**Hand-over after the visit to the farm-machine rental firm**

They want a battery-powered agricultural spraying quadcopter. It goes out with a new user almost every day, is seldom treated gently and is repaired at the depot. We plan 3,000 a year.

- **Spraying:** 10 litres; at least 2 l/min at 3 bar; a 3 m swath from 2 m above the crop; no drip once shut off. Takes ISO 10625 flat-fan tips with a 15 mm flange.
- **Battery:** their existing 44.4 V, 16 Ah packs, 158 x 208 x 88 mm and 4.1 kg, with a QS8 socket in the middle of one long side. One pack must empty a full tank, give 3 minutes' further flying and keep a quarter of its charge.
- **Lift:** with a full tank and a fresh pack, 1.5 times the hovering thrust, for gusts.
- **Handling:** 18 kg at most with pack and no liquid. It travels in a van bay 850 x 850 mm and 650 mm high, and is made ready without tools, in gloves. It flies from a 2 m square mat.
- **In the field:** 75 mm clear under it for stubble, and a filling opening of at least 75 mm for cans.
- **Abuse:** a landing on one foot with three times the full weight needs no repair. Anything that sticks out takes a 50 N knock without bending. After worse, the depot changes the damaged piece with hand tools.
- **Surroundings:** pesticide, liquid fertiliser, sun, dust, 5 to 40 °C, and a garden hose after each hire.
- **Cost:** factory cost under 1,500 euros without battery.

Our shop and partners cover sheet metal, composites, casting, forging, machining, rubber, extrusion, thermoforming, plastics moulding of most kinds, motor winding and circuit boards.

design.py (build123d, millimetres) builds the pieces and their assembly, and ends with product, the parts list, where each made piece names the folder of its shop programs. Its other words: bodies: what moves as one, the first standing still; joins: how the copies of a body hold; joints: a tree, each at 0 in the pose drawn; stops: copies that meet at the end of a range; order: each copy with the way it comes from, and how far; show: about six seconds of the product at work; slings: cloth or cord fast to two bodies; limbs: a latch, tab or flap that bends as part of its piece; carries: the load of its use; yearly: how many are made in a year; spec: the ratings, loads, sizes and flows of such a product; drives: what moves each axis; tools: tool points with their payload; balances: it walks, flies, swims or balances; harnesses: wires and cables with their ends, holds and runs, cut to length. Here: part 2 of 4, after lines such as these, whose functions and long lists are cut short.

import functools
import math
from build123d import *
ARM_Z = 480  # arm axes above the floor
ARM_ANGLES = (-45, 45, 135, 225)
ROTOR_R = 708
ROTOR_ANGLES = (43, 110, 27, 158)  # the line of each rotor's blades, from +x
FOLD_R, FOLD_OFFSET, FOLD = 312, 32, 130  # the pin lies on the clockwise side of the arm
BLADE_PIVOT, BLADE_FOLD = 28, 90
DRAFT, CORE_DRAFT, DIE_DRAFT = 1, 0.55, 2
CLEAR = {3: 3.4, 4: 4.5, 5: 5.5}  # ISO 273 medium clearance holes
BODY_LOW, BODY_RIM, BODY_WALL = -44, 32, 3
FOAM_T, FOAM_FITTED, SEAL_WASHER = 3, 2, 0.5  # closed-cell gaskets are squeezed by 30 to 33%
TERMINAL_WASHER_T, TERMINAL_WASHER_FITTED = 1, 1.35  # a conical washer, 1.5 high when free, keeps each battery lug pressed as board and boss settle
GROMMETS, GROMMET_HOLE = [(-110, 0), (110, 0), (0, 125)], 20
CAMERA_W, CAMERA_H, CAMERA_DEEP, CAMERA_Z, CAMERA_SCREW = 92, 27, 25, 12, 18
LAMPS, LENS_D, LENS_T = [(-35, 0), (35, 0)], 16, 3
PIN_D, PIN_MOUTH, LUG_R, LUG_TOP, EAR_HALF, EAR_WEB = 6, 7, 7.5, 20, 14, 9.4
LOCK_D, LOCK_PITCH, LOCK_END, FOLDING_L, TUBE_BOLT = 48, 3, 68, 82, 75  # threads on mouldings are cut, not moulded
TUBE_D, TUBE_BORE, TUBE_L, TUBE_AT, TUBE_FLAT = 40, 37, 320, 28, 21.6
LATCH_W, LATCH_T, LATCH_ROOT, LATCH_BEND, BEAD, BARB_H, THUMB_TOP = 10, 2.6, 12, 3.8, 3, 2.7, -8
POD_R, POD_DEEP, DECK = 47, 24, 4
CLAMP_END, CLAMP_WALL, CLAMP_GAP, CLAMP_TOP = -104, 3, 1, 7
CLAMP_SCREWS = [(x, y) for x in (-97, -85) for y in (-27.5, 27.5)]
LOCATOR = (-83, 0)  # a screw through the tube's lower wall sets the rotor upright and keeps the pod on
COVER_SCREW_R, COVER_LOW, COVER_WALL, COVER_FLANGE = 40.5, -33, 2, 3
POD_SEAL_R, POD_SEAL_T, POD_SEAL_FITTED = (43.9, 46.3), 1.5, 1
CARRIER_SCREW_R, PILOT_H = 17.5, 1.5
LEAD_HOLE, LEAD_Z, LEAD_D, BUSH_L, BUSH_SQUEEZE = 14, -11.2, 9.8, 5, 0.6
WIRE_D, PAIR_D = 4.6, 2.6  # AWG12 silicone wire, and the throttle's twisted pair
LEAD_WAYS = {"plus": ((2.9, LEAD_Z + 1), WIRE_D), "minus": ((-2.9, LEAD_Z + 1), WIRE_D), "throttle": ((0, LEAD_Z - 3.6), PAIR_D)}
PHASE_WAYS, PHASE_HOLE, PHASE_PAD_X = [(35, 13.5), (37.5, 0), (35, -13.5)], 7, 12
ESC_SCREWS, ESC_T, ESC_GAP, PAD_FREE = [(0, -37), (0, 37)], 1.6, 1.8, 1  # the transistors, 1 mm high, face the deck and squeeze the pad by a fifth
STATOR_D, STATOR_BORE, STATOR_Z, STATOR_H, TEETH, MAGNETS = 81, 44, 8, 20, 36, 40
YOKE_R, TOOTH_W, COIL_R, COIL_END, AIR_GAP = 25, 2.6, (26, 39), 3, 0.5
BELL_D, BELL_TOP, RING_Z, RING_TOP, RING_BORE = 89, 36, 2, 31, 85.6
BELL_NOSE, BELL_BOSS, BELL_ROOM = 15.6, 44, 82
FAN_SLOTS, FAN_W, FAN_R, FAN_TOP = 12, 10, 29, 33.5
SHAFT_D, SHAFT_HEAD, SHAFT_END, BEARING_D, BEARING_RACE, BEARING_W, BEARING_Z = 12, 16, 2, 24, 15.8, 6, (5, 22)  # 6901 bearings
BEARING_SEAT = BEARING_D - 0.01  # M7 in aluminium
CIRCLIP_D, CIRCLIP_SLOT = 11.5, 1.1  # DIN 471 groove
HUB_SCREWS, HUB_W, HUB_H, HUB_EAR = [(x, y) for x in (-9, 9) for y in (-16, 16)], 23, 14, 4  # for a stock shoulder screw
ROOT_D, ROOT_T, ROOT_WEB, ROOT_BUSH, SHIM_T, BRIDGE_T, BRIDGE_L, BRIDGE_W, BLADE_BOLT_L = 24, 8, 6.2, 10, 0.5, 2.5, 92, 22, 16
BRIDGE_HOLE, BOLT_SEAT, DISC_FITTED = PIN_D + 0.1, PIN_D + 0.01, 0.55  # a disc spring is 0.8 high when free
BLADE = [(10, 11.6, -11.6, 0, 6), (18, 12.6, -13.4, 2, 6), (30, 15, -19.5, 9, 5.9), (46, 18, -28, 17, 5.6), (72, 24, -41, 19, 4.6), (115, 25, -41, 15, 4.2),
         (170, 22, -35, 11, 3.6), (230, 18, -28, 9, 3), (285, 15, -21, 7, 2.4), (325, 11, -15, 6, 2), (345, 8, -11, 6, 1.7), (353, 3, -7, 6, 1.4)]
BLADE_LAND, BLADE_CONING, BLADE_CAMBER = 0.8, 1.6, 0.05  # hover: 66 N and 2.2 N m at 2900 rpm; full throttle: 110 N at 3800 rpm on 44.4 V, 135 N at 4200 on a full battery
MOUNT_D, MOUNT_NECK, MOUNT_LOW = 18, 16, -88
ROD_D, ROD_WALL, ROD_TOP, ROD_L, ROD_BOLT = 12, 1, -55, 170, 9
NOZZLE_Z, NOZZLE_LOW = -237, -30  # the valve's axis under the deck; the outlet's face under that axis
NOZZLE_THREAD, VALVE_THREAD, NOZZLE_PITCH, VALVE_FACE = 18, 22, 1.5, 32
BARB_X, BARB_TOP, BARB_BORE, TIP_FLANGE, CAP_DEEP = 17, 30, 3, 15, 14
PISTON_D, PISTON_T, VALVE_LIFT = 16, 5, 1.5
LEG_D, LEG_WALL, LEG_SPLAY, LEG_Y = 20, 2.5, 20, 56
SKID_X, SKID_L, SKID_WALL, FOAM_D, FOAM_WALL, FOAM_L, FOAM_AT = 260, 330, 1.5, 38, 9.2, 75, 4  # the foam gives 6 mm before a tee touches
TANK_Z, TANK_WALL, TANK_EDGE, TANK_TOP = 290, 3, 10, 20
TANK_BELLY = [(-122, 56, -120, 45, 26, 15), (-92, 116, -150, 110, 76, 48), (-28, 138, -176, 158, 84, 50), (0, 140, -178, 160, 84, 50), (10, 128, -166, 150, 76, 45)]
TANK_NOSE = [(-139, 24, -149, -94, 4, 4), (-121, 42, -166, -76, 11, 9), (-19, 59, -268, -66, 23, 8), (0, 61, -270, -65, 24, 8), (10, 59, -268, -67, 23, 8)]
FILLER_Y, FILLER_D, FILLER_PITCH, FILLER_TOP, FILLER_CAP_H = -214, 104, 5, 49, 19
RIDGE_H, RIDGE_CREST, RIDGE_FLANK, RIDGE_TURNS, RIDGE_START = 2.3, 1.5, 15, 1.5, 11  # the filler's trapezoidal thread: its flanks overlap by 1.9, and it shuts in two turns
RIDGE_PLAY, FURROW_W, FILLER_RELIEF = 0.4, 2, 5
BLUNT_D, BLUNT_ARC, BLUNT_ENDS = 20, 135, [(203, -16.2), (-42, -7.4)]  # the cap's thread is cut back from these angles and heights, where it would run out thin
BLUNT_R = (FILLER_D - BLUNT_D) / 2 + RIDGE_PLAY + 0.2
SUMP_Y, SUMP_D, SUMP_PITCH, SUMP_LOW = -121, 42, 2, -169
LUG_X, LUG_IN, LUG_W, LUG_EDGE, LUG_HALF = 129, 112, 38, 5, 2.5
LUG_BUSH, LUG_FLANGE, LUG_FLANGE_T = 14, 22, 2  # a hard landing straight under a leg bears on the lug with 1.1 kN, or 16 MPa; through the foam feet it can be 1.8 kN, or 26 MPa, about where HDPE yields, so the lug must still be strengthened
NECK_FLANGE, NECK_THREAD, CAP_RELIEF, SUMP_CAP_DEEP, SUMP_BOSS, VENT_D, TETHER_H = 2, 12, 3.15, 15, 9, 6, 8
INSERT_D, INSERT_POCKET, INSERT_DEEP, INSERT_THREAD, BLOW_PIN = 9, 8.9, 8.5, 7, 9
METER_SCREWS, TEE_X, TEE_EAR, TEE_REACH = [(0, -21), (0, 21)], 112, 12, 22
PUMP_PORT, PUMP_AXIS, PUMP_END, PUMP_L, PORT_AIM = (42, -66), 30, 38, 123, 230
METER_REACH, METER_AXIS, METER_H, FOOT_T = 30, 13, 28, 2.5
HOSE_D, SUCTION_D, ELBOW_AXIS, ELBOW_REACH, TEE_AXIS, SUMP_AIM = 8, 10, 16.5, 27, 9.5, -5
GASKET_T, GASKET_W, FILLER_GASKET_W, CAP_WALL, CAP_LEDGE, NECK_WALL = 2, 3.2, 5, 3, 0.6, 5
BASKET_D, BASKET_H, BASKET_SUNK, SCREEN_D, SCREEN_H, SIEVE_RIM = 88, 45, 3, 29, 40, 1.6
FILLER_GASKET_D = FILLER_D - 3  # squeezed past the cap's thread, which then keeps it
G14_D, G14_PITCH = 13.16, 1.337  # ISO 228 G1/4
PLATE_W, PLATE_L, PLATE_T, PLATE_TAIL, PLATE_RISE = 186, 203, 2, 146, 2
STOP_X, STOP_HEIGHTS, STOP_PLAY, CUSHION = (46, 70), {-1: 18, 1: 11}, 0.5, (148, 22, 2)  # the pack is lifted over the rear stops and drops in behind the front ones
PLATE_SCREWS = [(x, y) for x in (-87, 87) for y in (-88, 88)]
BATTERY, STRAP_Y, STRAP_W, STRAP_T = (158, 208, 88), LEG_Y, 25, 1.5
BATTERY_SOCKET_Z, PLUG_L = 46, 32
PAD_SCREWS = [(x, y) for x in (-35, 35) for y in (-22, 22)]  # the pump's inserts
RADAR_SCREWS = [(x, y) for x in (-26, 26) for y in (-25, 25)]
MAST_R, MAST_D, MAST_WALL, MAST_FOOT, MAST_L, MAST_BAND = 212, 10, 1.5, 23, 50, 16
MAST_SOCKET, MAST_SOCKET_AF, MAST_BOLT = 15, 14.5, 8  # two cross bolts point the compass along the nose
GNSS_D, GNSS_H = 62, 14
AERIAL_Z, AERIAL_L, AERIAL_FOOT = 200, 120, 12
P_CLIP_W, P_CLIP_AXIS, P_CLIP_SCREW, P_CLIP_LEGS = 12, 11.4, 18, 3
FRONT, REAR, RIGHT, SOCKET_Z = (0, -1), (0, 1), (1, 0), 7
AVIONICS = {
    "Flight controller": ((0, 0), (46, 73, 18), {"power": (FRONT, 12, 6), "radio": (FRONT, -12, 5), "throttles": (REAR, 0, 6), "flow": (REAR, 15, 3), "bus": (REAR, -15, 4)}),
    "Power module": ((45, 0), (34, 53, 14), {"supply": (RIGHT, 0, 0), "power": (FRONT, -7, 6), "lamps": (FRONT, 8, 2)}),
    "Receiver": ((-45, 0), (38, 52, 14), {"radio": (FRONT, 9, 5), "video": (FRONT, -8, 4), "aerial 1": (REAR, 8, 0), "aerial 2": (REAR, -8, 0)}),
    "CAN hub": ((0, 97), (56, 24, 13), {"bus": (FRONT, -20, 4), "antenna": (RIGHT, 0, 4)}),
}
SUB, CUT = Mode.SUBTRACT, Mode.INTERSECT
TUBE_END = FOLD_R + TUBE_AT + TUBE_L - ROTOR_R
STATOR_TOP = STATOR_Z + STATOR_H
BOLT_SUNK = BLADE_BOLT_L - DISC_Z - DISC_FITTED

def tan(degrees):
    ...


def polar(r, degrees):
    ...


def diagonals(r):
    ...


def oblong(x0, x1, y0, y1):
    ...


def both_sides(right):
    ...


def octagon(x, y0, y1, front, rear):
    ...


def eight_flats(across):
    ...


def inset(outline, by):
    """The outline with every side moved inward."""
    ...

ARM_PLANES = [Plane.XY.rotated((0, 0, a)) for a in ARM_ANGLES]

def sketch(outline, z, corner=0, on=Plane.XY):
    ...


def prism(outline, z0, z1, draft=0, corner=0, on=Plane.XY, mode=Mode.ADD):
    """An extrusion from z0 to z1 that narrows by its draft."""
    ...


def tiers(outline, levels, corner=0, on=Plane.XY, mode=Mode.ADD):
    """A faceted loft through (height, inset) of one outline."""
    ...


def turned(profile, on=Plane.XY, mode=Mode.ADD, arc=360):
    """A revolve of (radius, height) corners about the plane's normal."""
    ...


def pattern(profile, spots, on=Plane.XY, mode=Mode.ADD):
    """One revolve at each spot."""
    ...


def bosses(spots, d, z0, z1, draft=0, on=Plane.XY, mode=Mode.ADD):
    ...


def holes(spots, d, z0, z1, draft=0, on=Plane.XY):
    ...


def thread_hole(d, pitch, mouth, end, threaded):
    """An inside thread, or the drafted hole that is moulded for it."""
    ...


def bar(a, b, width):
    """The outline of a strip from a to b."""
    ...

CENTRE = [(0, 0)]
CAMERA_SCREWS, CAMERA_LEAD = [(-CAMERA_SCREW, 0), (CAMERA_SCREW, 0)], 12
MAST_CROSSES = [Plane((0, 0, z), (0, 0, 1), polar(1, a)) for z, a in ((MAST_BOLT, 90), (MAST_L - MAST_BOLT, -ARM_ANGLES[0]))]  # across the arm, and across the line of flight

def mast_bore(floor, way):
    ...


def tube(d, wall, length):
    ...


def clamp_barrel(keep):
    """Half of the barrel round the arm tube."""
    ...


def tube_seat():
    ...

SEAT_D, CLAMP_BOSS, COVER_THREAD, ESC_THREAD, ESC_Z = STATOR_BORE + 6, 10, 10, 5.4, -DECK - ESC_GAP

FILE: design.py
def make_pod_base(machined=True):
    flange = [(32.5, CLAMP_END + 1), (33.5, -79), (26, -66), (37, -24)]
    with BuildPart() as base:
        bosses(CENTRE, 2 * POD_R, 0, -POD_DEEP, 1.5)
        add(clamp_barrel(Keep.BOTTOM))
        prism([(x, y) for y, x in both_sides(flange)], 0, -DECK, DIE_DRAFT, 5)
        for s in (-1, 1):
            prism(oblong(CLAMP_END + 2, -80, s * 17, s * 32), -1, -CLAMP_BOSS, DIE_DRAFT, 4)
        turned([(0, -DECK), (POD_R - 5, -DECK), (POD_R - 3.6, -DECK - 1.4), (POD_R - 2.8, -POD_DEEP), (0, -POD_DEEP)], mode=SUB)
        for way in ARM_PLANES:
            prism(oblong(COVER_SCREW_R - 4.5, POD_R - 0.8, -4.5, 4.5), -DECK, -POD_DEEP, DIE_DRAFT, 1.5, way)
        for x, y in ESC_SCREWS:  # their holes are blind, so that the deck stays tight
            prism(oblong(-3.6, 3.6, y - math.copysign(3.6, y), math.copysign(POD_R - 1.5, y)), -DECK, ESC_Z, 10, 1.5)
        bosses(ESC_SCREWS, 7, 0, 2.5, 10)
        bosses([LOCATOR], 10, 1 - TUBE_D / 2, -POD_DEEP, 5)
        tube_seat()
        if machined:
            bosses(CENTRE, BEARING_D - 0.1, 0, PILOT_H)
            holes(CLAMP_SCREWS, 4, 0, -CLAMP_BOSS)
            holes(ESC_SCREWS, 3, ESC_Z, ESC_Z + ESC_THREAD)
            holes([LOCATOR], 4, 0, -POD_DEEP)
            holes(PHASE_WAYS, PHASE_HOLE, 0, -DECK)
            pattern([(0, 0), (CLEAR[4] / 2, 0), (CLEAR[4] / 2, 2.35 - DECK), (4.6, -DECK), (0, -DECK)], diagonals(CARRIER_SCREW_R), mode=SUB)  # ISO 10642 M4
            holes(diagonals(COVER_SCREW_R), 3, -POD_DEEP, COVER_THREAD - POD_DEEP)
            holes([(0, LEAD_Z)], LEAD_HOLE, TUBE_END, TUBE_END + 6, on=Plane.YZ)
        else:
            bosses(CENTRE, SEAT_D, 0, 0.4, 10)
            bosses(CENTRE, BEARING_D + 1.4, 0, PILOT_H, 10)
        holes(CENTRE, BEARING_D - 5, PILOT_H, 0, 10)
    return base.part


def make_clamp_cap():
    with BuildPart() as cap:
        add(clamp_barrel(Keep.TOP))
        prism(oblong(CLAMP_END + 2, -79, -32.5, 32.5), CLAMP_GAP, CLAMP_TOP, DIE_DRAFT, 5)
        holes(CENTRE, BELL_D + 6, TUBE_D / 2 + CLAMP_WALL + 1, 0, DIE_DRAFT)
        turned([(0, CLAMP_END - 2), (TUBE_D / 2, CLAMP_END - 2), (TUBE_D / 2, 0), (0, 0)], Plane.YZ, SUB)
        for x in (-93, -73):
            prism(oblong(x - 4, x + 4, -9, 9), TUBE_D / 2 + CLAMP_WALL + 1, TUBE_D / 4, 3, 3.5, mode=SUB)  # windows show that the tube is home
        holes([LOCATOR], 3.6, TUBE_D / 2 + CLAMP_WALL + 1, TUBE_D / 2 - 1, 3)
        holes(CLAMP_SCREWS, CLEAR[4] + 0.5, CLAMP_TOP, CLAMP_GAP, 3)
    return cap.part


def make_pod_cover():
    rim, seat, ledge = POD_R - 0.6, -POD_DEEP - COVER_FLANGE, -POD_DEEP - POD_SEAL_FITTED
    with BuildPart() as cover:
        turned([(MOUNT_NECK / 2, COVER_LOW), (16, COVER_LOW), (35.3, seat - 1), (37, seat), (rim - 1.9, seat), (rim - 1.8, seat - BEAD), (rim - 0.6, seat - BEAD), (rim - 0.1, ledge),
                (POD_SEAL_R[0], ledge), (POD_SEAL_R[0], -POD_DEEP), (36.6, -POD_DEEP), (34.6, seat + 1), (15.7, COVER_LOW + COVER_WALL), (MOUNT_NECK / 2, COVER_LOW + COVER_WALL)])
        for a in (-30, 60, 150, 240):
            turned([(POD_R - 4.7, -POD_DEEP), (POD_R - 3.1, -POD_DEEP), (POD_R - 3.4, 2 - POD_DEEP), (POD_R - 4.6, 2 - POD_DEEP)], Plane.XY.rotated((0, 0, a)), arc=60)  # locating lip
        holes(diagonals(COVER_SCREW_R), CLEAR[3], -POD_DEEP, seat)
    return cover.part


def make_pod_gasket():  # squeezed by a third when the cover is down on its bosses
    inner, outer = POD_SEAL_R
    return tube(2 * outer, outer - inner, POD_SEAL_T)


def make_lead_bush():  # shuts the tube's end and the pod's wall, which squeezes it onto each wire
    with BuildPart() as bush:
        turned([(0, -BUSH_L), (TUBE_BORE / 2 - 0.7, -BUSH_L), ((TUBE_BORE + BUSH_SQUEEZE) / 2, 1.5 - BUSH_L), ((TUBE_BORE + BUSH_SQUEEZE) / 2, 0), (0, 0)])
        r = (LEAD_HOLE + BUSH_SQUEEZE) / 2
        pattern([(0, 0), (r, 0), (r, BUSH_L - 1), (r - 0.8, BUSH_L), (0, BUSH_L)], [(0, LEAD_Z)])
        for spot, d in LEAD_WAYS.values():
            holes([spot], d, -BUSH_L, BUSH_L)
    return bush.part


CARRIER_THREAD = 12


def make_stator_carrier():
    seat, hub, (low, high) = BEARING_SEAT / 2, STATOR_BORE / 2 - 0.02, BEARING_Z
    with BuildPart() as carrier:
        turned([(seat + 0.4, 0), (hub + 2, 0), (hub + 2, STATOR_Z), (hub, STATOR_Z), (hub, STATOR_TOP - 0.8), (hub - 0.8, STATOR_TOP), (seat + 0.4, STATOR_TOP),
                (seat, STATOR_TOP - 0.4), (seat, high), (seat - 1.5, high), (seat - 1.5, low + BEARING_W), (seat, low + BEARING_W), (seat, 0.4)])
        holes(diagonals(CARRIER_SCREW_R), 4, 0, CARRIER_THREAD)
    return carrier.part


BELL_HUB, BELL_WEB = STATOR_TOP + 1, RING_TOP + 1


def make_bell():
    r, spigot = BELL_D / 2, RING_BORE / 2 - 0.02
    with BuildPart() as bell:
        turned([(SHAFT_D / 2, STATOR_TOP), (BELL_NOSE / 2, STATOR_TOP), (BELL_NOSE / 2, BELL_HUB), (BELL_BOSS / 2, BELL_HUB), (BELL_BOSS / 2, BELL_WEB),
                (BELL_ROOM / 2, BELL_WEB), (BELL_ROOM / 2, STATOR_TOP), (spigot, STATOR_TOP),
                (spigot, RING_TOP), (r, RING_TOP), (r, BELL_TOP - 1), (r - 4, BELL_TOP), (SHAFT_D / 2 + 0.5, BELL_TOP), (SHAFT_D / 2, BELL_TOP - 0.5)])
        with BuildSketch(Plane.XY.offset(STATOR_TOP)), PolarLocations(FAN_R + r / 2, FAN_SLOTS):  # a fan: it draws air up through the winding and throws it out under the rim
            SlotCenterToCenter(r, FAN_W)
        extrude(amount=FAN_TOP - STATOR_TOP, mode=SUB)
        with Locations(HUB_SCREWS):
            Hole(3 / 2)
    return bell.part


SHAFT_PRESS, SHAFT_TOP = SHAFT_D + 0.04, BELL_TOP + 2


def make_shaft():
    r, groove = SHAFT_D / 2, BEARING_Z[0]
    with BuildPart() as shaft:
        turned([(0, SHAFT_END), (r - 0.5, SHAFT_END), (r, SHAFT_END + 0.5), (r, groove - 1), (CIRCLIP_D / 2, groove - 1), (CIRCLIP_D / 2, groove - 1 + CIRCLIP_SLOT),
                (r, groove - 1 + CIRCLIP_SLOT), (r, STATOR_TOP), (SHAFT_PRESS / 2, STATOR_TOP + 0.5), (SHAFT_PRESS / 2, BELL_TOP), (SHAFT_HEAD / 2, BELL_TOP),
                (SHAFT_HEAD / 2, SHAFT_TOP), (0, SHAFT_TOP)])
    return shaft.part


BLADE_BOLTS = [(-BLADE_PIVOT, 0), (BLADE_PIVOT, 0)]


def make_hub(machined=True):
    horn, top = BLADE_PIVOT - ROOT_D / 2, HUB_H + ROOT_T + SHIM_T
    with BuildPart() as hub:
        prism(oblong(-horn - 0.15, horn + 0.15, 1 - HUB_W / 2, HUB_W / 2 - 1), HUB_H, top, DIE_DRAFT)  # its corners stop the blades
        holes(BLADE_BOLTS, ROOT_D + 3, top, HUB_H, DIE_DRAFT)
        prism(oblong(-BLADE_PIVOT - HUB_W / 2, BLADE_PIVOT + HUB_W / 2, -HUB_W / 2, HUB_W / 2), 0, HUB_H, DIE_DRAFT, HUB_W / 2 - 0.5)
        x, y = HUB_SCREWS[-1]
        prism(oblong(-x - 5, x + 5, -y - 5, y + 5), 0, HUB_EAR, DIE_DRAFT, 5)
        for s in (-1, 1):  # cored out from below
            prism(oblong(s * 9, s * (BLADE_PIVOT - 11), 3.5 - HUB_W / 2, HUB_W / 2 - 3.5), 0, HUB_H - 3, 3, 2, mode=SUB)
        pattern([(5.4, 0), (8.6, 0), (8.2, HUB_H - 4), (5.8, HUB_H - 4)], BLADE_BOLTS, mode=SUB)
        holes(BLADE_BOLTS, 3.8, 0, HUB_H, DIE_DRAFT)
        holes(CENTRE, SHAFT_HEAD - 1, 0, top - 3, 3)
        prism(oblong(4 - horn, horn - 4, -6, 6), 0, top - 3, 3, 2, mode=SUB)
        if machined:
            holes(CENTRE, SHAFT_HEAD + 0.1, 0, 2.5)  # centres on the shaft's head
            holes(HUB_SCREWS, CLEAR[3], 0, HUB_EAR)
            holes(BLADE_BOLTS, 5, 0, HUB_H)
            holes(BLADE_BOLTS, BOLT_SEAT, HUB_H, HUB_H - BOLT_SUNK)  # the bolt's shoulder, not its thread, takes the blade's pull of 2.1 kN
            holes(BLADE_BOLTS, BOLT_SEAT + 0.6, HUB_H, HUB_H - 0.5, 45)
    return hub.part


def make_bridge():
    with BuildPart() as bridge:
        with BuildSketch():
            RectangleRounded(BRIDGE_L, BRIDGE_W, BRIDGE_W / 2 - 1)
            with Locations(BLADE_BOLTS):
                Circle(BRIDGE_HOLE / 2, mode=SUB)
        extrude(amount=BRIDGE_T)
    return bridge.part


def foil(row, u, side, hand):
    """A point of a blade's section: u runs from the leading edge to the trailing one; side is 1 above, -1 below, 0 on the camber line."""
    x, lead, trail, angle, thick = row
    y = lead + (trail - lead) * u
    oval = max(0, (BLADE[3][0] - x) / (BLADE[3][0] - BLADE[0][0]))  # the aerofoil fills out to an oval where it meets the root
    half = math.sqrt(u) * ((thick - BLADE_LAND / 2) * (1.3 * (1 - oval) * (1 - u) + oval * math.sqrt(1 - u)) + BLADE_LAND / 2)
    return Vector(x, hand * y, (x - BLADE[0][0]) * tan(BLADE_CONING) + y * tan(angle) + min(angle / 8, 1) * BLADE_CAMBER * (lead - trail) * 4 * u * (1 - u) + side * half)


def blade_section(row, hand):
    steps = [(k / 8) ** 2 for k in range(1, 9)]
    points = [*[foil(row, u, 1, hand) for u in reversed(steps)], foil(row, 0, 0, hand), *[foil(row, u, -1, hand) for u in steps]]
    return Face(Wire([Edge.make_spline(points, parameters=list(range(len(points)))), Edge.make_line(points[-1], points[0])]))


def root_plan(z, by, longer=0):
    """The outline of a blade's root, moved inward: round behind the pivot, square toward the blade."""
    with BuildSketch(Plane.XY.offset(z), mode=Mode.PRIVATE) as root:
        r = ROOT_D / 2 - by
        Polygon(*oblong(-r, r + longer, -r, r), align=None)
        fillet(root.vertices().group_by(Axis.X)[0], r - 1.5)
    return root.sketch


@functools.cache
def make_blade_ccw(reamed=True):
    with BuildPart() as blade:
        for s in (-1, 1):
            loft([root_plan(0, 0), root_plan(s * ROOT_T / 2, 0.15)], ruled=True)
        loft([blade_section(row, 1) for row in BLADE])
        for s in (-1, 1):
            with BuildPart(mode=SUB) as dish:  # in both faces, so that the web runs flush into the blade, on the line of the pull
                loft([root_plan(s * ROOT_T / 2, 2.2, 4), root_plan(s * ROOT_WEB / 2, 3.1, 4)], ruled=True)
                bosses(CENTRE, ROOT_BUSH + 5, s * ROOT_WEB / 2, s * ROOT_T / 2, 35, mode=SUB)
        if reamed:
            holes(CENTRE, ROOT_BUSH, -ROOT_T / 2, ROOT_T / 2)
        else:
            holes(CENTRE, ROOT_BUSH - 0.4, -ROOT_T / 2, ROOT_T / 2, CORE_DRAFT)
    return blade.part


def make_blade_cw():
    with BuildPart() as blade:
        mirror(make_blade_ccw(), Plane.XZ)
    return blade.part


ESC_PLAN = [(x, y) for y, x in both_sides([(15, -37), (21, -35), (21, -29), (29, -21), (35, -21), (41, -9), (41, 9), (35, 21), (29, 21), (19, 31)])]


def make_speed_controller():
    with BuildPart() as board:
        prism(ESC_PLAN, 0, ESC_T)
        holes(ESC_SCREWS, 3.2, 0, ESC_T)
    return board.part


PAD_PLAN = oblong(-12, 26, -21, 21)


def make_thermal_pad():  # between the transistors' metal tops and the deck
    with BuildPart() as pad:
        prism(PAD_PLAN, 0, PAD_FREE, corner=2)
    return pad.part


# Spray rod and nozzle


def make_rod_mount():
    r, top, seal = MOUNT_D / 2, COVER_LOW + COVER_WALL, (MOUNT_NECK + BUSH_SQUEEZE) / 2
    with BuildPart() as mount:
        turned([(4.5, top + 3), (MOUNT_NECK / 2, top + 3), (MOUNT_NECK / 2 + 1.5, top + 0.6), (MOUNT_NECK / 2 + 1.5, top), (seal, top), (seal, COVER_LOW),
                (r + 4, COVER_LOW), (r + 4, COVER_LOW - 1.5), (r, COVER_LOW - 8), (r, MOUNT_LOW + 2), (r - 1.5, MOUNT_LOW), (ROD_D / 2 - 0.25, MOUNT_LOW),
                (ROD_D / 2 - 0.25, ROD_TOP), (0, ROD_TOP), (0, ROD_TOP + 3), (4.2, ROD_TOP + 3)])
    return mount.part


def make_spray_rod():
    with BuildPart() as rod:
        add(tube(ROD_D, ROD_WALL, ROD_L))
        holes([(0, ROD_BOLT)], 3.1, -ROD_D, ROD_D, on=Plane.XZ)
    return rod.part


ROD_SEAT, ROD_FLAT = ROD_TOP - ROD_L - NOZZLE_Z, 9
VALVE_AXIS = Plane((0, 0, 0), (0, 0, 1), (-1, 0, 0))
# The liquid enters a ring-shaped room, lifts the diaphragm off the middle tube, and goes down the outlet
VALVE_ROOM = [(4.2, 13.5), (6.8, 13.5), (7.2, VALVE_FACE), (3.9, VALVE_FACE)]
OUTLET = [(0, NOZZLE_LOW), (5.2, NOZZLE_LOW), (5, NOZZLE_LOW + 11), (3.3, NOZZLE_LOW + 13), (3, 8), (0, 8)]


def make_nozzle_body():
    top = ROD_SEAT + 18
    with BuildPart() as body:
        turned([(0, NOZZLE_LOW), (NOZZLE_THREAD / 2 - 1, NOZZLE_LOW), (NOZZLE_THREAD / 2, NOZZLE_LOW + 1), (NOZZLE_THREAD / 2, NOZZLE_LOW + 11), (7, NOZZLE_LOW + 13),
                (6.5, ROD_SEAT - 4), (8.5, ROD_SEAT - 2), (8.5, top), (0, top)])
        turned([(0, 0), (5.5, 0), (5.5, 10), (9.5, 11), (9.5, VALVE_FACE - 9), (VALVE_THREAD / 2, VALVE_FACE - 8), (VALVE_THREAD / 2, VALVE_FACE - 1),
                (VALVE_THREAD / 2 - 1, VALVE_FACE), (0, VALVE_FACE)], VALVE_AXIS)
        pattern([(0, 8), (4, 8), (4, 16), (3, 17), (3, BARB_TOP - 5), (3.5, BARB_TOP - 5), (2.6, BARB_TOP), (0, BARB_TOP)], [(-BARB_X, 0)])  # for an 8 x 5.5 hose
        for s in (-1, 1):
            bosses([(0, ROD_SEAT + ROD_BOLT)], 8.5, 0, s * ROD_FLAT, 3, Plane.XZ)
        prism(oblong(7.5, NOZZLE_THREAD / 2 + 0.1, -1.4, 1.4), ROD_SEAT, ROD_SEAT + 6)  # gate pad
        holes(CENTRE, ROD_D + 0.05, ROD_SEAT, top, -CORE_DRAFT)
        turned(VALVE_ROOM, VALVE_AXIS, SUB)
        holes(CENTRE, 4.6, VALVE_FACE, 0, CORE_DRAFT, VALVE_AXIS)
        holes([(-BARB_X, 0)], BARB_BORE, BARB_TOP, 5.5, CORE_DRAFT)
        turned(OUTLET, mode=SUB)
        holes([(0, ROD_SEAT + ROD_BOLT)], CLEAR[3], -ROD_FLAT, ROD_FLAT, on=Plane.XZ)
    return body.part


def make_nozzle_cap(threaded=True):
    with BuildPart() as cap:
        turned([(0, -5), (8, -5), (11.2, -1), (11.7, CAP_DEEP), (0, CAP_DEEP)])
        with BuildPart() as wings:
            prism(oblong(-1.6, 1.6, -19, 19), CAP_DEEP, 0, DRAFT)
            prism(both_sides([(10, 0), (17.5, 6), (18, CAP_DEEP)]), -2, 2, on=Plane.YZ, mode=CUT)
        thread_hole(NOZZLE_THREAD, NOZZLE_PITCH, CAP_DEEP, 0, False)
        if threaded:
            holes(CENTRE, NOZZLE_THREAD, CAP_DEEP, 3)
        holes(CENTRE, 11.6, -5, 0, 3)
    return cap.part


# Tank: z = 0 on its parting line


def tank_face(rows, k, column, up=0.5):
    """The plane of the skin between rows k and k + 1, at the front (column 2) or rear (3), that share of the way up."""
    low, high = (Vector(0, row[column], row[0]) for row in rows[k:k + 2])
    across = Vector(1 if column == 2 else -1, 0, 0)
    out = across.cross(high - low).normalized()
    return Plane(low + (high - low) * up + out * TANK_EDGE, across, out)


def quarter_face(side):
    """The plane of the skin at a rear corner of the belly."""
    low, high = (Vector(side * (x - corner / 2), y - corner / 2, z) for z, x, front, y, nose, corner in TANK_BELLY[1:3])
    across = Vector(-1, side, 0)
    return Plane((low + high) / 2, across, across.cross(high - low)).offset(TANK_EDGE)


RADAR_FACE, PUMP_FACE, SPLITTER_FACE = tank_face(TANK_NOSE[::2], 0, 2, 0.6), tank_face(TANK_BELLY, 1, 3), Plane((-PUMP_PORT[0], 25, TANK_BELLY[0][0] - TANK_EDGE), (0, 1, 0), (0, 0, -1))
BILGE = Vector(TANK_BELLY[1][1] - TANK_BELLY[0][1], 0, TANK_BELLY[1][0] - TANK_BELLY[0][0])
METER_FACE = Plane(Vector(TANK_BELLY[0][1], -22, TANK_BELLY[0][0]) + BILGE / 2, (0, 1, 0), Vector(0, 1, 0).cross(BILGE)).offset(TANK_EDGE)
TANK_DECK = Plane.XY.offset(TANK_TOP)
SUMP_Z = TANK_NOSE[0][0] - TANK_EDGE
TAIL_FACE = Plane((0, TANK_BELLY[3][3] + TANK_EDGE, 0), (-1, 0, 0), (0, 1, 0))
# Face, half size along its x, half size along its y and depth of each hollow: the straps' channels, the keel's groove and the two grips
TANK_DENTS = [*[(TANK_DECK.shift_origin((0, y, TANK_TOP)), LUG_IN + 8, STRAP_W / 2 - 1, 4) for y in (-STRAP_Y, STRAP_Y)],
              (SPLITTER_FACE.shift_origin((0, -8, SPLITTER_FACE.origin.Z)), 40, 14, 5), *[(quarter_face(s), 16, 20, 4) for s in (-1, 1)]]
TANK_LUGS = [(s * LUG_X, t * LEG_Y) for s in (1, -1) for t in (-1, 1)]
TANK_INSERTS = [(TANK_DECK, [*PLATE_SCREWS, (TEE_X - TEE_EAR, 0), (TEE_EAR - TEE_X, 0)]), (PUMP_FACE, PAD_SCREWS), (METER_FACE, METER_SCREWS), (SPLITTER_FACE, [(-TEE_EAR, 0)]),
                (RADAR_FACE, RADAR_SCREWS)]
INSERT_SEATS = [face.location * Pos(*spot) for face, spots in TANK_INSERTS for spot in spots]


@functools.cache
def tank_form(under):
    """The solid whose surface lies that far under the tank's outside."""
    with BuildPart() as form:
        for rows in (TANK_BELLY, TANK_NOSE):
            with BuildPart() as hull:
                ConvexPolyhedron([(x, y, z) for z, *plan in rows for x, y in octagon(*plan)])
                offset(amount=TANK_EDGE - under, kind=Kind.ARC)
        for x, y in TANK_LUGS:  # the two walls are pinched into a solid lug at each leg
            for way, deep in ((1, 30), (-1, 110)):
                with BuildPart(mode=SUB) as recess:
                    plan = oblong(math.copysign(LUG_IN, x), math.copysign(LUG_IN + 60, x), y - LUG_W / 2, y + LUG_W / 2)
                    ConvexPolyhedron([(*corner, way * z) for z in (LUG_HALF + LUG_EDGE, deep) for corner in inset(plan, LUG_EDGE - z * tan(2))])
                    offset(amount=LUG_EDGE + under, kind=Kind.ARC)
        for face, x, y, deep in TANK_DENTS:
            with BuildPart(mode=SUB) as dent:
                ConvexPolyhedron([face.from_local_coords((*corner, LUG_EDGE - deep + rise)) for rise in (0, deep) for corner in inset(oblong(-x, x, -y, y), -rise * 1.2)])
                offset(amount=LUG_EDGE + under, kind=Kind.ARC)
    return form.part


def insert_pocket(grown=0):
    """A blind pocket, blown round a pin."""
    with BuildPart() as form:
        bosses(CENTRE, INSERT_POCKET + 2 * grown, PLATE_RISE, -INSERT_DEEP - grown)
        fillet(form.edges().sort_by(Axis.Z)[0], 2.4 + grown)
    return form.part


def make_tank():
    with BuildPart() as room:
        add(tank_form(TANK_WALL))
        add([seat * insert_pocket(TANK_WALL) for seat in INSERT_SEATS], mode=SUB)  # the wall runs unbroken round each insert
    with BuildPart() as tank:
        add(tank_form(0))
        add(room.part, mode=SUB)
        add([seat * insert_pocket() for seat in INSERT_SEATS], mode=SUB)
        holes([(0, FILLER_Y)], FILLER_D - 2 * NECK_WALL + 3, 1, -TANK_WALL - 1, on=TANK_DECK)
        holes([(0, SUMP_Y)], SUMP_D - 2 * NECK_WALL + 3, SUMP_Z - 1, SUMP_Z + TANK_WALL + 1)
        holes(TANK_LUGS, LUG_BUSH, -LUG_HALF, LUG_HALF)
    return tank.part


def neck(d, above):
    """A neck whose flange is hot-plate welded on the tank, located by its spigot; the mould can't draw one off its parting line"""
    r, bore = d / 2, d / 2 - NECK_WALL
    return [(bore, -TANK_WALL), (bore + 1, -TANK_WALL), (bore + 1.45, -2), (bore + 1.5, 0), (r + 2, 0), (r + 2, NECK_FLANGE - 0.3), (r - RIDGE_H, NECK_FLANGE + 0.6), *above]


def helix(crest, width, z, turns, mode=Mode.ADD):
    """The filler's ridge, or the furrow that it runs in, that wide at its crest; the lower flank, which bears, passes z on the x axis."""
    root, middle = FILLER_D / 2 - RIDGE_H - 0.3, (FILLER_D - RIDGE_H) / 2
    low, lean = z + (crest - middle) * tan(RIDGE_FLANK), (crest - root) * tan(RIDGE_FLANK)
    profile = sketch([(root, low - lean), (crest, low), (crest, low + width), (root, low + width + lean)], 0, on=Plane.XZ)
    with BuildLine(mode=Mode.PRIVATE) as path:
        Helix(FILLER_PITCH, FILLER_PITCH / 2, middle, (0, 0, z))
    half = sweep(profile, path.line, is_frenet=True, mode=Mode.PRIVATE)
    for a in range(90, round(360 * turns), 180):
        add(Pos(0, 0, FILLER_PITCH * a / 360) * Rot(0, 0, a) * half, mode=mode)


def make_filler_neck():
    r, height = FILLER_D / 2 - RIDGE_H, FILLER_TOP - TANK_TOP
    bore, ledge = FILLER_D / 2 - NECK_WALL, height - BASKET_SUNK
    with BuildPart() as piece:
        turned(neck(FILLER_D, [(r, height - RIDGE_START - 1), (r - 0.05, height - 0.3), (r - 0.3, height), (bore, height), (bore - 0.1, ledge), (BASKET_D / 2 + 0.4, ledge), (BASKET_D / 2 + 0.5, ledge - 1.5), (bore - 0.3, ledge - 2.5)]))
        helix(FILLER_D / 2, RIDGE_CREST, height - RIDGE_START - FILLER_PITCH / 4, RIDGE_TURNS)
    return piece.part


def make_sump_neck():
    r, height = SUMP_D / 2, SUMP_Z - SUMP_LOW
    with BuildPart() as piece:
        turned(neck(SUMP_D, [(r - RIDGE_H, height - NECK_THREAD - 2), (r, height - NECK_THREAD), (r, height - 1), (r - 1, height), (r - NECK_WALL - 0.25, height)]))
    return piece.part


def cap_bore(d, pitch, mouth, threaded):
    """A cap's thread, with the relief that it runs out in, over its floor at z = 0."""
    thread_hole(d, pitch, mouth, 0, False)
    if threaded:
        holes(CENTRE, d, mouth, math.copysign(CAP_RELIEF, mouth))
        holes(CENTRE, d + 0.4, math.copysign(CAP_LEDGE, mouth), math.copysign(CAP_LEDGE + CAP_RELIEF, mouth))


def make_filler_cap(threaded=True):
    bore, low = FILLER_D / 2 + RIDGE_PLAY, CAP_WALL - FILLER_CAP_H
    r = bore + 2.2
    with BuildPart() as cap:
        turned([(0, low), (r + 0.4, low), (r, CAP_WALL - 1.5), (r - 1.5, CAP_WALL), (0, CAP_WALL)])
        bosses([polar(r + 0.6, a) for a in range(0, 360, 20)], 3.6, low, CAP_WALL - 2, DRAFT)
        turned([(17, CAP_WALL), (20, CAP_WALL), (19.7, CAP_WALL + 3), (17.3, CAP_WALL + 3)])
        for a in (90, 210, 330):
            prism(bar(polar(19, a), polar(r - 4, a), 3), CAP_WALL, CAP_WALL + 3, 5)
        bosses(CENTRE, 12, CAP_WALL, CAP_WALL + 3, 5)
        holes(CENTRE, 2 * (bore - RIDGE_H), low, 0, CORE_DRAFT)
        holes(CENTRE, 2 * (bore - RIDGE_H + 1), low, low + 1.2, 45)
        if threaded:  # cut, for want of an unscrewing core
            holes(CENTRE, 2 * bore + 0.2, -CAP_LEDGE, -CAP_LEDGE - FILLER_RELIEF)
            for start, z in BLUNT_ENDS:
                with BuildSketch(Plane.XY.offset(z)):
                    with BuildLine(mode=Mode.PRIVATE):
                        path = CenterArc((0, 0), BLUNT_R, start, BLUNT_ARC)
                    SlotArc(path, BLUNT_D)
                extrude(amount=FURROW_W, mode=SUB)
            helix(bore, FURROW_W, -FOAM_FITTED - RIDGE_START - FILLER_PITCH * 9 / 4, 3.5, SUB)
        holes(CENTRE, VENT_D + 0.1, 0, CAP_WALL + 3, CORE_DRAFT)
    return cap.part


TETHER_Z, TETHER_BORE = TANK_TOP + NECK_FLANGE + 0.6, FILLER_D - 2 * RIDGE_H - 0.6  # its ring is stretched over the thread, and grips the neck under it
TETHER_TOP = FILLER_TOP + FOAM_FITTED + CAP_WALL + 3 - TETHER_Z


def make_tether():
    r, out = TETHER_BORE / 2, FILLER_D / 2 + 16
    with BuildPart() as tether:
        turned([(r + 0.2, 0), (r + 2.6, 0), (r + 2.4, TETHER_H), (r, TETHER_H)])
        for s in (-1, 1):
            prism([(-r - 1, 1), (4 - out, 1), (-out, 5), (1 - out, TETHER_TOP - 3), (6 - out, TETHER_TOP + 2), (7, TETHER_TOP + 2), (7, TETHER_TOP), (7 - out, TETHER_TOP),
                   (3 - out, TETHER_TOP - 4), (2 - out, 6), (5 - out, 3), (-r - 1, 3)], 0, s * 6, DRAFT, on=Plane.YZ)
        holes(CENTRE, VENT_D + 0.6, TETHER_TOP, TETHER_TOP + 2)  # swivels on the breather as the cap turns
    return tether.part


def make_sump_cap(threaded=True):
    r = SUMP_D / 2 + CAP_WALL
    with BuildPart() as cap:
        turned([(0, -SUMP_BOSS), (9.5, -SUMP_BOSS), (9.8, -CAP_WALL), (r - 1.5, -CAP_WALL), (r - 0.4, -1.5), (r, SUMP_CAP_DEEP), (0, SUMP_CAP_DEEP)])
        bosses([polar(r - 0.2, a) for a in range(0, 360, 30)], 3, SUMP_CAP_DEEP, 0, DRAFT)
        cap_bore(SUMP_D, SUMP_PITCH, SUMP_CAP_DEEP, threaded)
        thread_hole(G14_D, G14_PITCH, 0, -SUMP_BOSS, threaded)
    return cap.part


def make_filler_gasket():
    return tube(FILLER_GASKET_D, FILLER_GASKET_W, FOAM_T)


def make_sump_gasket():
    return tube(SUMP_D - SUMP_PITCH, GASKET_W, GASKET_T)

def make_lug_bush():  # the bolt clamps this, not the tank's plastic
    r, bore = LUG_BUSH / 2 - 0.05, CLEAR[5] / 2
    with BuildPart() as bush:
        turned([(bore, -LUG_FLANGE_T), (LUG_FLANGE / 2, -LUG_FLANGE_T), (LUG_FLANGE / 2, 0), (r, 0), (r, 2 * LUG_HALF - 0.4), (r - 0.4, 2 * LUG_HALF), (bore, 2 * LUG_HALF)])
    return bush.part


CUSHION_PLAN = oblong(-CUSHION[0] / 2, CUSHION[0] / 2, -CUSHION[1] / 2, CUSHION[1] / 2)
STOP_BEND = BATTERY[1] / 2 + STOP_PLAY - PLATE_T  # where the stops' bends begin; their inner radius is one thickness


def make_battery_pad():
    with BuildPart() as pad:
        prism(CUSHION_PLAN, 0, CUSHION[2], corner=3)
    return pad.part


def plate_blank():
    """The battery plate without its stops."""
    with BuildPart() as plate:
        with BuildSketch() as flat:
            Polygon(*both_sides([(PLATE_W / 2, -PLATE_L / 2), (PLATE_W / 2, PLATE_L / 2), (38, PLATE_L / 2), (18, PLATE_TAIL)]), align=None)
            fillet(flat.vertices(), 8)
            with Locations(PLATE_SCREWS):
                Circle(CLEAR[4] / 2, mode=SUB)
            with GridLocations(BATTERY[0] + STRAP_T, 2 * STRAP_Y, 2, 2):
                SlotOverall(STRAP_W + 5, 4, rotation=90, mode=SUB)
            for s in (-1, 1):
                with Locations((s * 32, 0)), GridLocations(0, 16, 1, 8):
                    SlotOverall(40, 6, rotation=s * 25, mode=SUB)  # cooling slots
            with Locations((0, PLATE_TAIL - 20)):
                Circle(10, mode=SUB)
        extrude(amount=PLATE_T)
    return plate.part


def make_battery_plate():
    with BuildPart() as plate:
        add(plate_blank())
        for way, high in STOP_HEIGHTS.items():
            with BuildSketch(mode=Mode.PRIVATE) as stop:
                face = STOP_BEND + PLATE_T
                Polygon((PLATE_L / 2, 0), (face + PLATE_T, 0), (face + PLATE_T, high), (face, high), (face, PLATE_T), (PLATE_L / 2, PLATE_T), align=None)
                for corner, radius in (((face + PLATE_T, 0), 2 * PLATE_T), ((face, PLATE_T), PLATE_T)):
                    fillet(stop.vertices().sort_by_distance(corner)[0], radius)
            for x in (STOP_X[0], -STOP_X[1]):
                extrude(Plane((way * x, 0, 0), (0, way, 0), (way, 0, 0)) * stop.sketch, STOP_X[1] - STOP_X[0])
    return plate.part


# Standard parts

HEX_KEY, NUT = {3: 2.5, 4: 3, 5: 4}, {3: (5.5, 2.4, 4), 4: (7, 3.2, 5), 5: (8, 4.7, 6.2)}  # across flats, height of the hexagon, height


def hexagon(across):
    return [polar(across / math.sqrt(3), 60 * k) for k in range(6)]


def round_part(profile):
    with BuildPart() as piece:
        turned(profile)
    return piece.part


def ring(d, bore, thickness):
    return tube(d, (d - bore) / 2, thickness)


def screw(d, length, head, key):
    with BuildPart() as piece:
        turned([(0, -length), (0.38 * d, -length), (d / 2, 0.12 * d - length), *head, (0, head[-1][1])])
        prism(hexagon(key), head[-1][1], head[-1][1] - 0.55 * key, mode=SUB)
    return piece.part


@functools.cache
def cap_screw(d, length):  # ISO 4762
    r = NUT[d][0] / 2
    return screw(d, length, [(d / 2, 0), (r, 0), (r, 0.9 * d), (0.9 * r, d)], HEX_KEY[d])


@functools.cache
def button_screw(d, length):  # ISO 7380
    return screw(d, length, [(r * d, z * d) for r, z in ((0.5, 0), (0.95, 0), (0.95, 0.08), (0.86, 0.22), (0.66, 0.42), (0.42, 0.55))], HEX_KEY[d] - 0.5)


def tapping_screw(d, length):
    with BuildPart() as piece:
        turned([(0, -length), (0.1 * d, -length), (d / 2, 0.8 * d - length), (d / 2, 0), (0.95 * d, 0), (0.95 * d, 0.48 * d), (0.63 * d, 0.83 * d), (0, 0.83 * d)])
        for a in (0, 90):
            prism(bar(polar(d / 2, a), polar(-d / 2, a), 0.2 * d), d, 0.38 * d, mode=SUB)
    return piece.part


def countersunk_screw(d, length):  # ISO 10642
    return screw(d, length, [(d / 2, -0.62 * d), (1.12 * d, 0)], HEX_KEY[d] - 0.5)


def shoulder_screw(length):  # ISO 7379, M5
    return screw(5, 9.5, [(2.5, -2.4), (1.93, -2.4), (1.93, 0), (PIN_D / 2, 0), (PIN_D / 2, length), (5, length), (5, length + 4), (4.5, length + 4.5)], 3)


@functools.cache
def lock_nut(d):  # ISO 10511
    across, low, high = NUT[d]
    with BuildPart() as nut:
        prism(hexagon(across), 0, low)
        turned([(0, low), (0.47 * across, low), (0.4 * across, high), (0, high)])
        Hole(d / 2)
    return nut.part


def heat_insert(d):
    return round_part(oblong(d / 2, (d + 1) / 2, -d - 2, 0))


def closed_insert():  # two knurled bands, and a groove that the melt fills
    r, low = INSERT_D / 2, 0.5 - INSERT_DEEP
    return round_part([(2, PLATE_RISE), (r + 1, PLATE_RISE), (r + 1, 0), (r, 0), (r, -2.5), (r - 0.6, -2.5), (r - 0.6, -3.5), (r, -3.5), (r, low + 2), (r - 2, low), (0, low),
                       (0, -INSERT_THREAD), (2, -INSERT_THREAD)])


def blade_bush():
    r, bore, half = ROOT_BUSH / 2 + 0.02, PIN_D / 2 + 0.02, ROOT_T / 2
    return round_part([(bore, -half), (r - 0.3, -half), (r, 0.3 - half), (r, half), (bore + 0.3, half), (bore, half - 0.3)])


def disc_spring():  # DIN 2093 C 12.5, as fitted
    return round_part([(3.1, DISC_FITTED - 0.35), (5.9, 0), (6.25, 0), (6.25, 0.35), (3.45, DISC_FITTED), (3.1, DISC_FITTED)])


def contact_washer():  # NF E 25-511 Z M5, as fitted
    t, h = TERMINAL_WASHER_T, TERMINAL_WASHER_FITTED
    return round_part([(2.55, h - t), (4.6, 0), (5, 0), (5, t), (2.95, h), (2.55, h)])


def circlip():  # DIN 471
    r = CIRCLIP_D / 2
    with BuildPart() as clip:
        with BuildSketch():
            with Locations((0, 0.36)):
                Circle(r + 1.44)
            Rectangle(10, r + 3.3, align=(Align.CENTER, Align.MAX))
            Circle(r + 3.3, mode=CUT)
            Circle(r, mode=SUB)
            Rectangle(3.3, 2 * r, align=(Align.CENTER, Align.MAX), mode=SUB)
            with Locations((-3.35, -6.55), (3.35, -6.55)):
                Circle(0.85, mode=SUB)
        extrude(amount=1)
    return clip.part


def grommet():
    r = GROMMET_HOLE / 2 - 0.1
    with BuildPart() as bush:
        turned([(r - 1, -2), (r + 1.5, -2), (r + 2.5, 0), (r, 0), (r, BODY_WALL), (r + 0.6, BODY_WALL), (r - 0.3, BODY_WALL + 3), (r - 1, BODY_WALL + 3), (r - 1.5, BODY_WALL + 2), (r - 1.5, -1)])
        for a in (0, 60, 120):
            prism(bar(polar(r + 1, a), polar(-r - 1, a), 1.2), 0, BODY_WALL + 3, mode=SUB)
    return bush.part


def phase_bush():  # its hole squeezes it onto one wire
    r, bore = (PHASE_HOLE + BUSH_SQUEEZE) / 2, WIRE_D / 2
    return round_part([(bore, -DECK - 1), (r - 0.6, -DECK - 1), (r, -DECK), (r, 0), (r + 0.8, 0), (r + 0.8, 1), (bore, 1)])


def tube_plug():  # its fins are drawn as the tube has bent them
    r = LEG_D / 2 - SKID_WALL
    fins = [corner for z in (-2, -5, -8) for corner in ((r - 0.6, z), (r + 0.04, z), (r + 0.04, z - 1.2), (r - 0.6, z - 2))]
    return round_part([(0, 3), (LEG_D / 2 - 1, 3), (LEG_D / 2, 2), (LEG_D / 2, 0), (r - 0.6, 0), *fins, (r - 1, -11), (r - 2, -11), (r - 2, 0), (0, 0)])


def p_clip():
    with BuildPart() as clip:
        with BuildSketch(Plane.XZ):
            with Locations((0, P_CLIP_AXIS)):
                Circle(P_CLIP_AXIS)
            Rectangle(P_CLIP_SCREW + P_CLIP_W / 2, P_CLIP_LEGS, align=Align.MIN)
            with Locations((0, P_CLIP_AXIS)):
                Circle(LEG_D / 2, mode=SUB)
            with Locations((0, P_CLIP_LEGS / 2)):
                Rectangle(2 * P_CLIP_SCREW, 0.2, align=(Align.MIN, Align.CENTER), mode=SUB)
        extrude(amount=P_CLIP_W / 2, both=True)
        holes([(P_CLIP_SCREW, 0)], 5.3, 0, P_CLIP_LEGS)
    return clip.part


def arm_tube():
    with BuildPart() as piece:
        turned(oblong(TUBE_BORE / 2, TUBE_D / 2, TUBE_AT, TUBE_AT + TUBE_L), Plane.YZ)
        holes([(TUBE_BOLT, 0)], 3.1, -TUBE_D, TUBE_D)
        holes([(ROTOR_R - FOLD_R + LOCATOR[0], 0)], 4.05, -TUBE_D, 0)
    return piece.part


# The motor's active parts


def stator_core():
    with BuildPart() as core:
        with BuildSketch():
            Circle(YOKE_R)
            with PolarLocations(0, TEETH):
                Polygon(*[(x, y) for y, x in both_sides([(-TOOTH_W / 2, YOKE_R - 1), (-TOOTH_W / 2, COIL_R[1]), (-TOOTH_W, COIL_R[1]), (-TOOTH_W, STATOR_D / 2 - 0.1)])], align=None)
            Circle(STATOR_BORE / 2, mode=SUB)
        extrude(amount=STATOR_H)
    return core.part


def winding():
    inner, outer = COIL_R
    with BuildPart() as coil:
        loft([sketch(octagon(r * tan(170 / TEETH), -COIL_END, STATOR_H + COIL_END, 1.4, 1.4), r, on=Plane.YZ) for r in COIL_R], ruled=True)
        prism(oblong(inner, outer, -TOOTH_W / 2, TOOTH_W / 2), 0, STATOR_H, mode=SUB)
    with BuildPart() as coils:
        with PolarLocations(0, TEETH):
            add(coil.part)
        turned(oblong(inner - 1, inner + 0.5, -1.5, -0.3))  # the wire from coil to coil
    return coils.part


def magnet_ring():
    with BuildPart() as rotor:
        turned(oblong(RING_BORE / 2, BELL_D / 2, RING_Z, RING_TOP))
        with BuildSketch(Plane.XY.offset(STATOR_Z)), PolarLocations(STATOR_D / 2 + AIR_GAP, MAGNETS):
            Rectangle(2.5, 5.4, align=(Align.MIN, Align.CENTER))
        extrude(amount=STATOR_H)
    return rotor.part


# Bought parts of the liquid circuit


def collet(d, reach, on):
    """The end of a push-in fitting, with its release collar."""
    turned([(0, 0), (d / 2 + 3.9, 0), (d / 2 + 3.9, reach - 3), (d / 2 + 1, reach - 3), (d / 2 + 1, reach - 2), (d / 2 + 2, reach - 2), (d / 2 + 2, reach), (0, reach)], on)


def collet_bore(d, reach, on):
    turned([(0, -2), (0.27 * d, -2), (0.27 * d, reach - 0.3), (d / 2 + 0.1, reach - 0.3), (d / 2 + 0.1, reach), (0, reach)], on, SUB)


def push_in_elbow():  # ISO 228 G1/4
    mouth = Plane((0, 0, ELBOW_AXIS), (0, 1, 0), (1, 0, 0))
    with BuildPart() as elbow:
        prism(hexagon(16), 0, 5.5)
        turned([(0, -7), (G14_D / 2 - 0.8, -7), (G14_D / 2, -6.2), (G14_D / 2, 5.5), (9, 5.5), (9, ELBOW_AXIS + 6), (6, ELBOW_AXIS + 9), (0, ELBOW_AXIS + 9)])
        collet(SUCTION_D, ELBOW_REACH, mouth)
        collet_bore(SUCTION_D, ELBOW_REACH, mouth)
        holes(CENTRE, 7, -7, ELBOW_AXIS + 4)
    return elbow.part


def push_in_tee(branch):
    ports = [(d, Plane((0, 0, TEE_AXIS), (0, 0, 1), way)) for d, way in ((HOSE_D, (0, 1, 0)), (HOSE_D, (0, -1, 0)), (branch, (1, 0, 0)))]
    with BuildPart() as tee:
        prism(oblong(-TEE_EAR - 5, 0, -5, 5), 0, FOOT_T, corner=3)
        prism(oblong(-8, 8, -9.2, 9.2), 0, 2 * TEE_AXIS, corner=1)
        for d, mouth in ports:
            collet(d, TEE_REACH, mouth)
        for d, mouth in ports:
            collet_bore(d, TEE_REACH, mouth)
        holes([(-TEE_EAR, 0)], CLEAR[4], 0, FOOT_T)
    return tee.part


def flow_meter():
    with BuildPart() as meter:
        prism(oblong(-6, 6, METER_SCREWS[0][1] - 5, METER_SCREWS[1][1] + 5), 0, FOOT_T, corner=4)
        turned([(0, 0), (16, 0), (16, METER_H - 6), (17, METER_H - 6), (17, METER_H - 2), (14, METER_H), (0, METER_H)])
        for s in (-1, 1):
            port = Plane((0, 0, METER_AXIS), (0, 0, 1), (s, 0, 0))
            collet(SUCTION_D, METER_REACH, port)
        for s in (-1, 1):
            collet_bore(SUCTION_D, METER_REACH, Plane((0, 0, METER_AXIS), (0, 0, 1), (s, 0, 0)))
        for a in (0, 60, 120):
            prism(bar(polar(13, a), polar(-13, a), 1.5), METER_H, METER_H + 1)
        holes(METER_SCREWS, CLEAR[4], 0, FOOT_T)
    return meter.part


PUMP_SHAFT = Plane((0, 0, PUMP_AXIS), (1, 0, 0), (0, 1, 0))
PUMP_HALF = PUMP_PORT[0] - ELBOW_AXIS
PUMP_PORTS = [Plane((s * PUMP_HALF, PUMP_PORT[1], PUMP_AXIS), (0, *polar(1, PORT_AIM)), (s, 0, 0)) for s in (-1, 1)]  # in, out


def pump_rotor_profile(gap):
    return [(0, -30 - gap), (4 + gap, -30 - gap), (4 + gap, -8 - gap), (20 + 10 * gap, -8 - gap), (20 + 10 * gap, 22 + gap), (4 + gap, 22 + gap), (4 + gap, PUMP_END), (0, PUMP_END)]


def pump_case():
    (x, y), head = PAD_SCREWS[-1], PUMP_END - PUMP_L
    with BuildPart() as pump:
        prism(oblong(-x - 6, x + 6, -y - 12, y + 12), 0, FOOT_T, corner=5)
        prism(oblong(-16, 16, -y, y), 0, PUMP_AXIS)
        turned([(0, -24), (PUMP_HALF, -24), (PUMP_HALF, PUMP_END - 3), (PUMP_HALF - 3, PUMP_END), (0, PUMP_END)], PUMP_SHAFT)
        prism(oblong(-PUMP_HALF, PUMP_HALF, -PUMP_HALF - 1, PUMP_HALF + 1), -24, head + 7, corner=9, on=PUMP_SHAFT)
        prism(oblong(-15, 15, -17, 17), head + 7, head, 5, 4, PUMP_SHAFT)  # pressure switch
        bosses(diagonals(PUMP_HALF + 1.5), 7, -24, PUMP_END - 4, on=PUMP_SHAFT)  # tie bolts
        bosses([polar(PUMP_HALF - 4, a) for a in range(0, 360, 90)], 5.5, head + 7, head + 5, 20, PUMP_SHAFT)  # the head's screws
        turned(pump_rotor_profile(0.05), PUMP_SHAFT, SUB)
        for port in PUMP_PORTS:
            turned([(0, 0), (G14_D / 2, 0), (G14_D / 2, -10), (3.5, -10), (3.5, -PUMP_HALF), (0, -PUMP_HALF)], port, SUB)
        holes(PAD_SCREWS, CLEAR[4], 0, FOOT_T)
    return pump.part


def drip_valve():
    r = VALVE_THREAD / 2
    with BuildPart() as cap:
        turned([(r, -7), (r + 2.5, -7), (r + 2.5, 4), (r - 1, 6), (r - 2, 12), (0, 12), (0, PISTON_T + VALVE_LIFT), (PISTON_D / 2 + 0.03, PISTON_T + VALVE_LIFT), (PISTON_D / 2 + 0.03, 0), (r, 0)])
        bosses([polar(r + 2.5, a) for a in range(0, 360, 45)], 2.4, -7, 3)
    return cap.part


def strainer():  # its rubber flange seals the tip to the body, squeezed by a fifth
    return round_part([(3, -2.25), (TIP_FLANGE / 2, -2.25), (TIP_FLANGE / 2, 0.25), (4.5, 0.25), (4.5, 10), (3, 10)])


def sieve(d, high):
    r, end = d / 2, 0.42 * d
    with BuildPart() as cage:
        turned([(r - 1, 0), (r + 2.2, 0), (r + 2.2, SIEVE_RIM), (r, SIEVE_RIM), (end, high), (0, high), (0, high - 1), (end - 1, high - 1)])
        for a in range(0, 180, 45):
            prism(bar(polar(d, a), polar(-d, a), d / 4), SIEVE_RIM + 1, high - 3, mode=SUB)
    return cage.part


def fan_tip():
    with BuildPart() as tip:
        turned([(3, 2), (TIP_FLANGE / 2, 2), (TIP_FLANGE / 2, 0), (5.4, 0), (5.4, -6), (4, -8), (0.55, -8), (0.55, -5), (3, -3)])
        prism([(-1, -8.1), (1, -8.1), (0, -5.5)], -6, 6, on=Plane.YZ, mode=SUB)
    return tip.part


def breather():
    r, top = VENT_D / 2 + 0.15, CAP_WALL + 5
    return round_part([(r - 1.6, -2), (r - 0.6, -2), (r + 0.6, 0), (r, 0), (r, top), (5.5, top), (4.5, top + 1.5), (0.5, top + 1.5), (0.5, top), (r - 1.6, top)])


# Bought electrics

BATTERY_SOCKET = Plane((-BATTERY[0] / 2, 0, BATTERY_SOCKET_Z), (0, 1, 0), (-1, 0, 0))
PLUG_NOSE, PLUG_DEEP, PLUG_GRIP = oblong(-16, 16, -7, 7), 12, 0.02


def battery():
    w, length, h = BATTERY
    plan = oblong(-w / 2, w / 2, -length / 2, length / 2)
    with BuildPart() as pack:
        tiers(plan, [(0, 2), (2, 0), (h - 16, 0), (h - 15, 1), (h - 14, 0), (h - 2, 0), (h, 2)], 8)
        prism(both_sides([(52, length / 2), (44, length / 2 + 28)]), h / 2 - 9, h / 2 + 9)  # handle
        prism(both_sides([(44, length / 2), (38, length / 2 + 22)]), h / 2 - 9, h / 2 + 9, mode=SUB)
        prism(inset(PLUG_NOSE, PLUG_GRIP), 0, -PLUG_DEEP, corner=5, on=BATTERY_SOCKET, mode=SUB)
    return pack.part


def battery_plug():
    with BuildPart() as plug:
        prism(PLUG_NOSE, 0, -PLUG_DEEP, corner=5)
        loft([sketch(oblong(-x, x, -y, y), z, 4) for x, y, z in ((18, 8.5, 0), (18, 8.5, 14), (10, 6, PLUG_L))], ruled=True)
    return plug.part


def battery_strap():
    loop = octagon(BATTERY[0] / 2, -PLATE_T - CUSHION[2], BATTERY[2], 0.5, 2)
    with BuildPart() as strap:
        prism(inset(loop, -STRAP_T), -STRAP_W / 2, STRAP_W / 2, on=Plane.XZ)
        prism(loop, -STRAP_W / 2, STRAP_W / 2, on=Plane.XZ, mode=SUB)
    return strap.part


def camera():
    with BuildPart() as case:
        prism(oblong(-CAMERA_W / 2, CAMERA_W / 2, -CAMERA_H / 2, CAMERA_H / 2), 0, 9, 2, 8)
        prism(oblong(-20, 20, -CAMERA_H / 2 + 0.5, CAMERA_H / 2 - 0.5), 0, CAMERA_DEEP, 3, 5)
        pattern([(0, 1), (10.5, 1), (10.5, CAMERA_DEEP - 1), (9.5, CAMERA_DEEP), (0, CAMERA_DEEP)], LAMPS)
        holes([*LAMPS, *CENTRE], LENS_D, CAMERA_DEEP, CAMERA_DEEP - LENS_T)
        holes(CAMERA_SCREWS, 3, 0, 7)
    return case.part


def lens():
    with BuildPart() as glass:
        bosses(CENTRE, LENS_D, -LENS_T, 0.5)
        fillet(glass.edges().sort_by(Axis.Z)[-1], 1.5)
    return glass.part


def avionics_case(name):
    (w, length, h), sockets = AVIONICS[name][1:]
    with BuildPart() as case:
        tiers(oblong(-w / 2, w / 2, -length / 2, length / 2), [(0, 0), (h - 1, 0), (h, 1)], 3)
        for key, (side, across, pins) in sockets.items():
            if key == "power":
                prism(oblong(-5.7, 5.7, -3, 3), 0, -4.2, on=socket_face(name, key), mode=SUB)  # CLIK-Mate
            elif pins:
                prism(oblong(-0.625 * pins - 1, 0.625 * pins + 1, -2.3, 2.3), 0, -3.2, on=socket_face(name, key), mode=SUB)  # JST GH
    return case.part


def socket_face(name, key):
    (w, length, h), sockets = AVIONICS[name][1:]
    (x, y), across, pins = sockets[key]
    return Plane((x * w / 2 + abs(y) * across, y * length / 2 + abs(x) * across, SOCKET_Z), (-y, x, 0), (x, y, 0))


def gnss_antenna():
    with BuildPart() as puck:
        turned([(0, 0), (GNSS_D / 2 - 5, 0), (GNSS_D / 2, 4), (GNSS_D / 2, GNSS_H), (0, GNSS_H)])
        fillet(puck.edges().sort_by(Axis.Z)[-1], 7)
        prism(eight_flats(MAST_SOCKET_AF), 0, -MAST_SOCKET)
        mast_bore(0, -1)
        holes([(-MAST_L, 0)], 3.1, -MAST_D, MAST_D, on=MAST_CROSSES[1])
    return puck.part


AERIAL_AXIS = Plane((0, -11, 4.5), (0, 1, 0), (1, 0, 0))


def aerial():
    with BuildPart() as whip:
        prism(oblong(-6, 6, -11, 6), 0, 2, corner=2)
        turned([(0, -AERIAL_FOOT), (3, -AERIAL_FOOT), (4.4, -8), (4.4, 22), (2, 28), (2, AERIAL_L - 14), (3.5, AERIAL_L - 12), (3.5, AERIAL_L - 1), (2.5, AERIAL_L), (0, AERIAL_L)], AERIAL_AXIS)
        holes(CENTRE, 5.3, 0, 2)
    return whip.part


# Places

FLIP, ALONG_X = Rot(180, 0, 0), Rot(0, 90, 0)
BODY = Pos(0, 0, ARM_Z)
ARMS = [BODY * Rot(0, 0, a) for a in ARM_ANGLES]
HINGES = [arm * Pos(FOLD_R, 0) for arm in ARMS]
PODS = [arm * Pos(ROTOR_R, 0) for arm in ARMS]
ROTORS = [pod * Rot(0, 0, turn - a) for pod, turn, a in zip(PODS, ROTOR_ANGLES, ARM_ANGLES)]
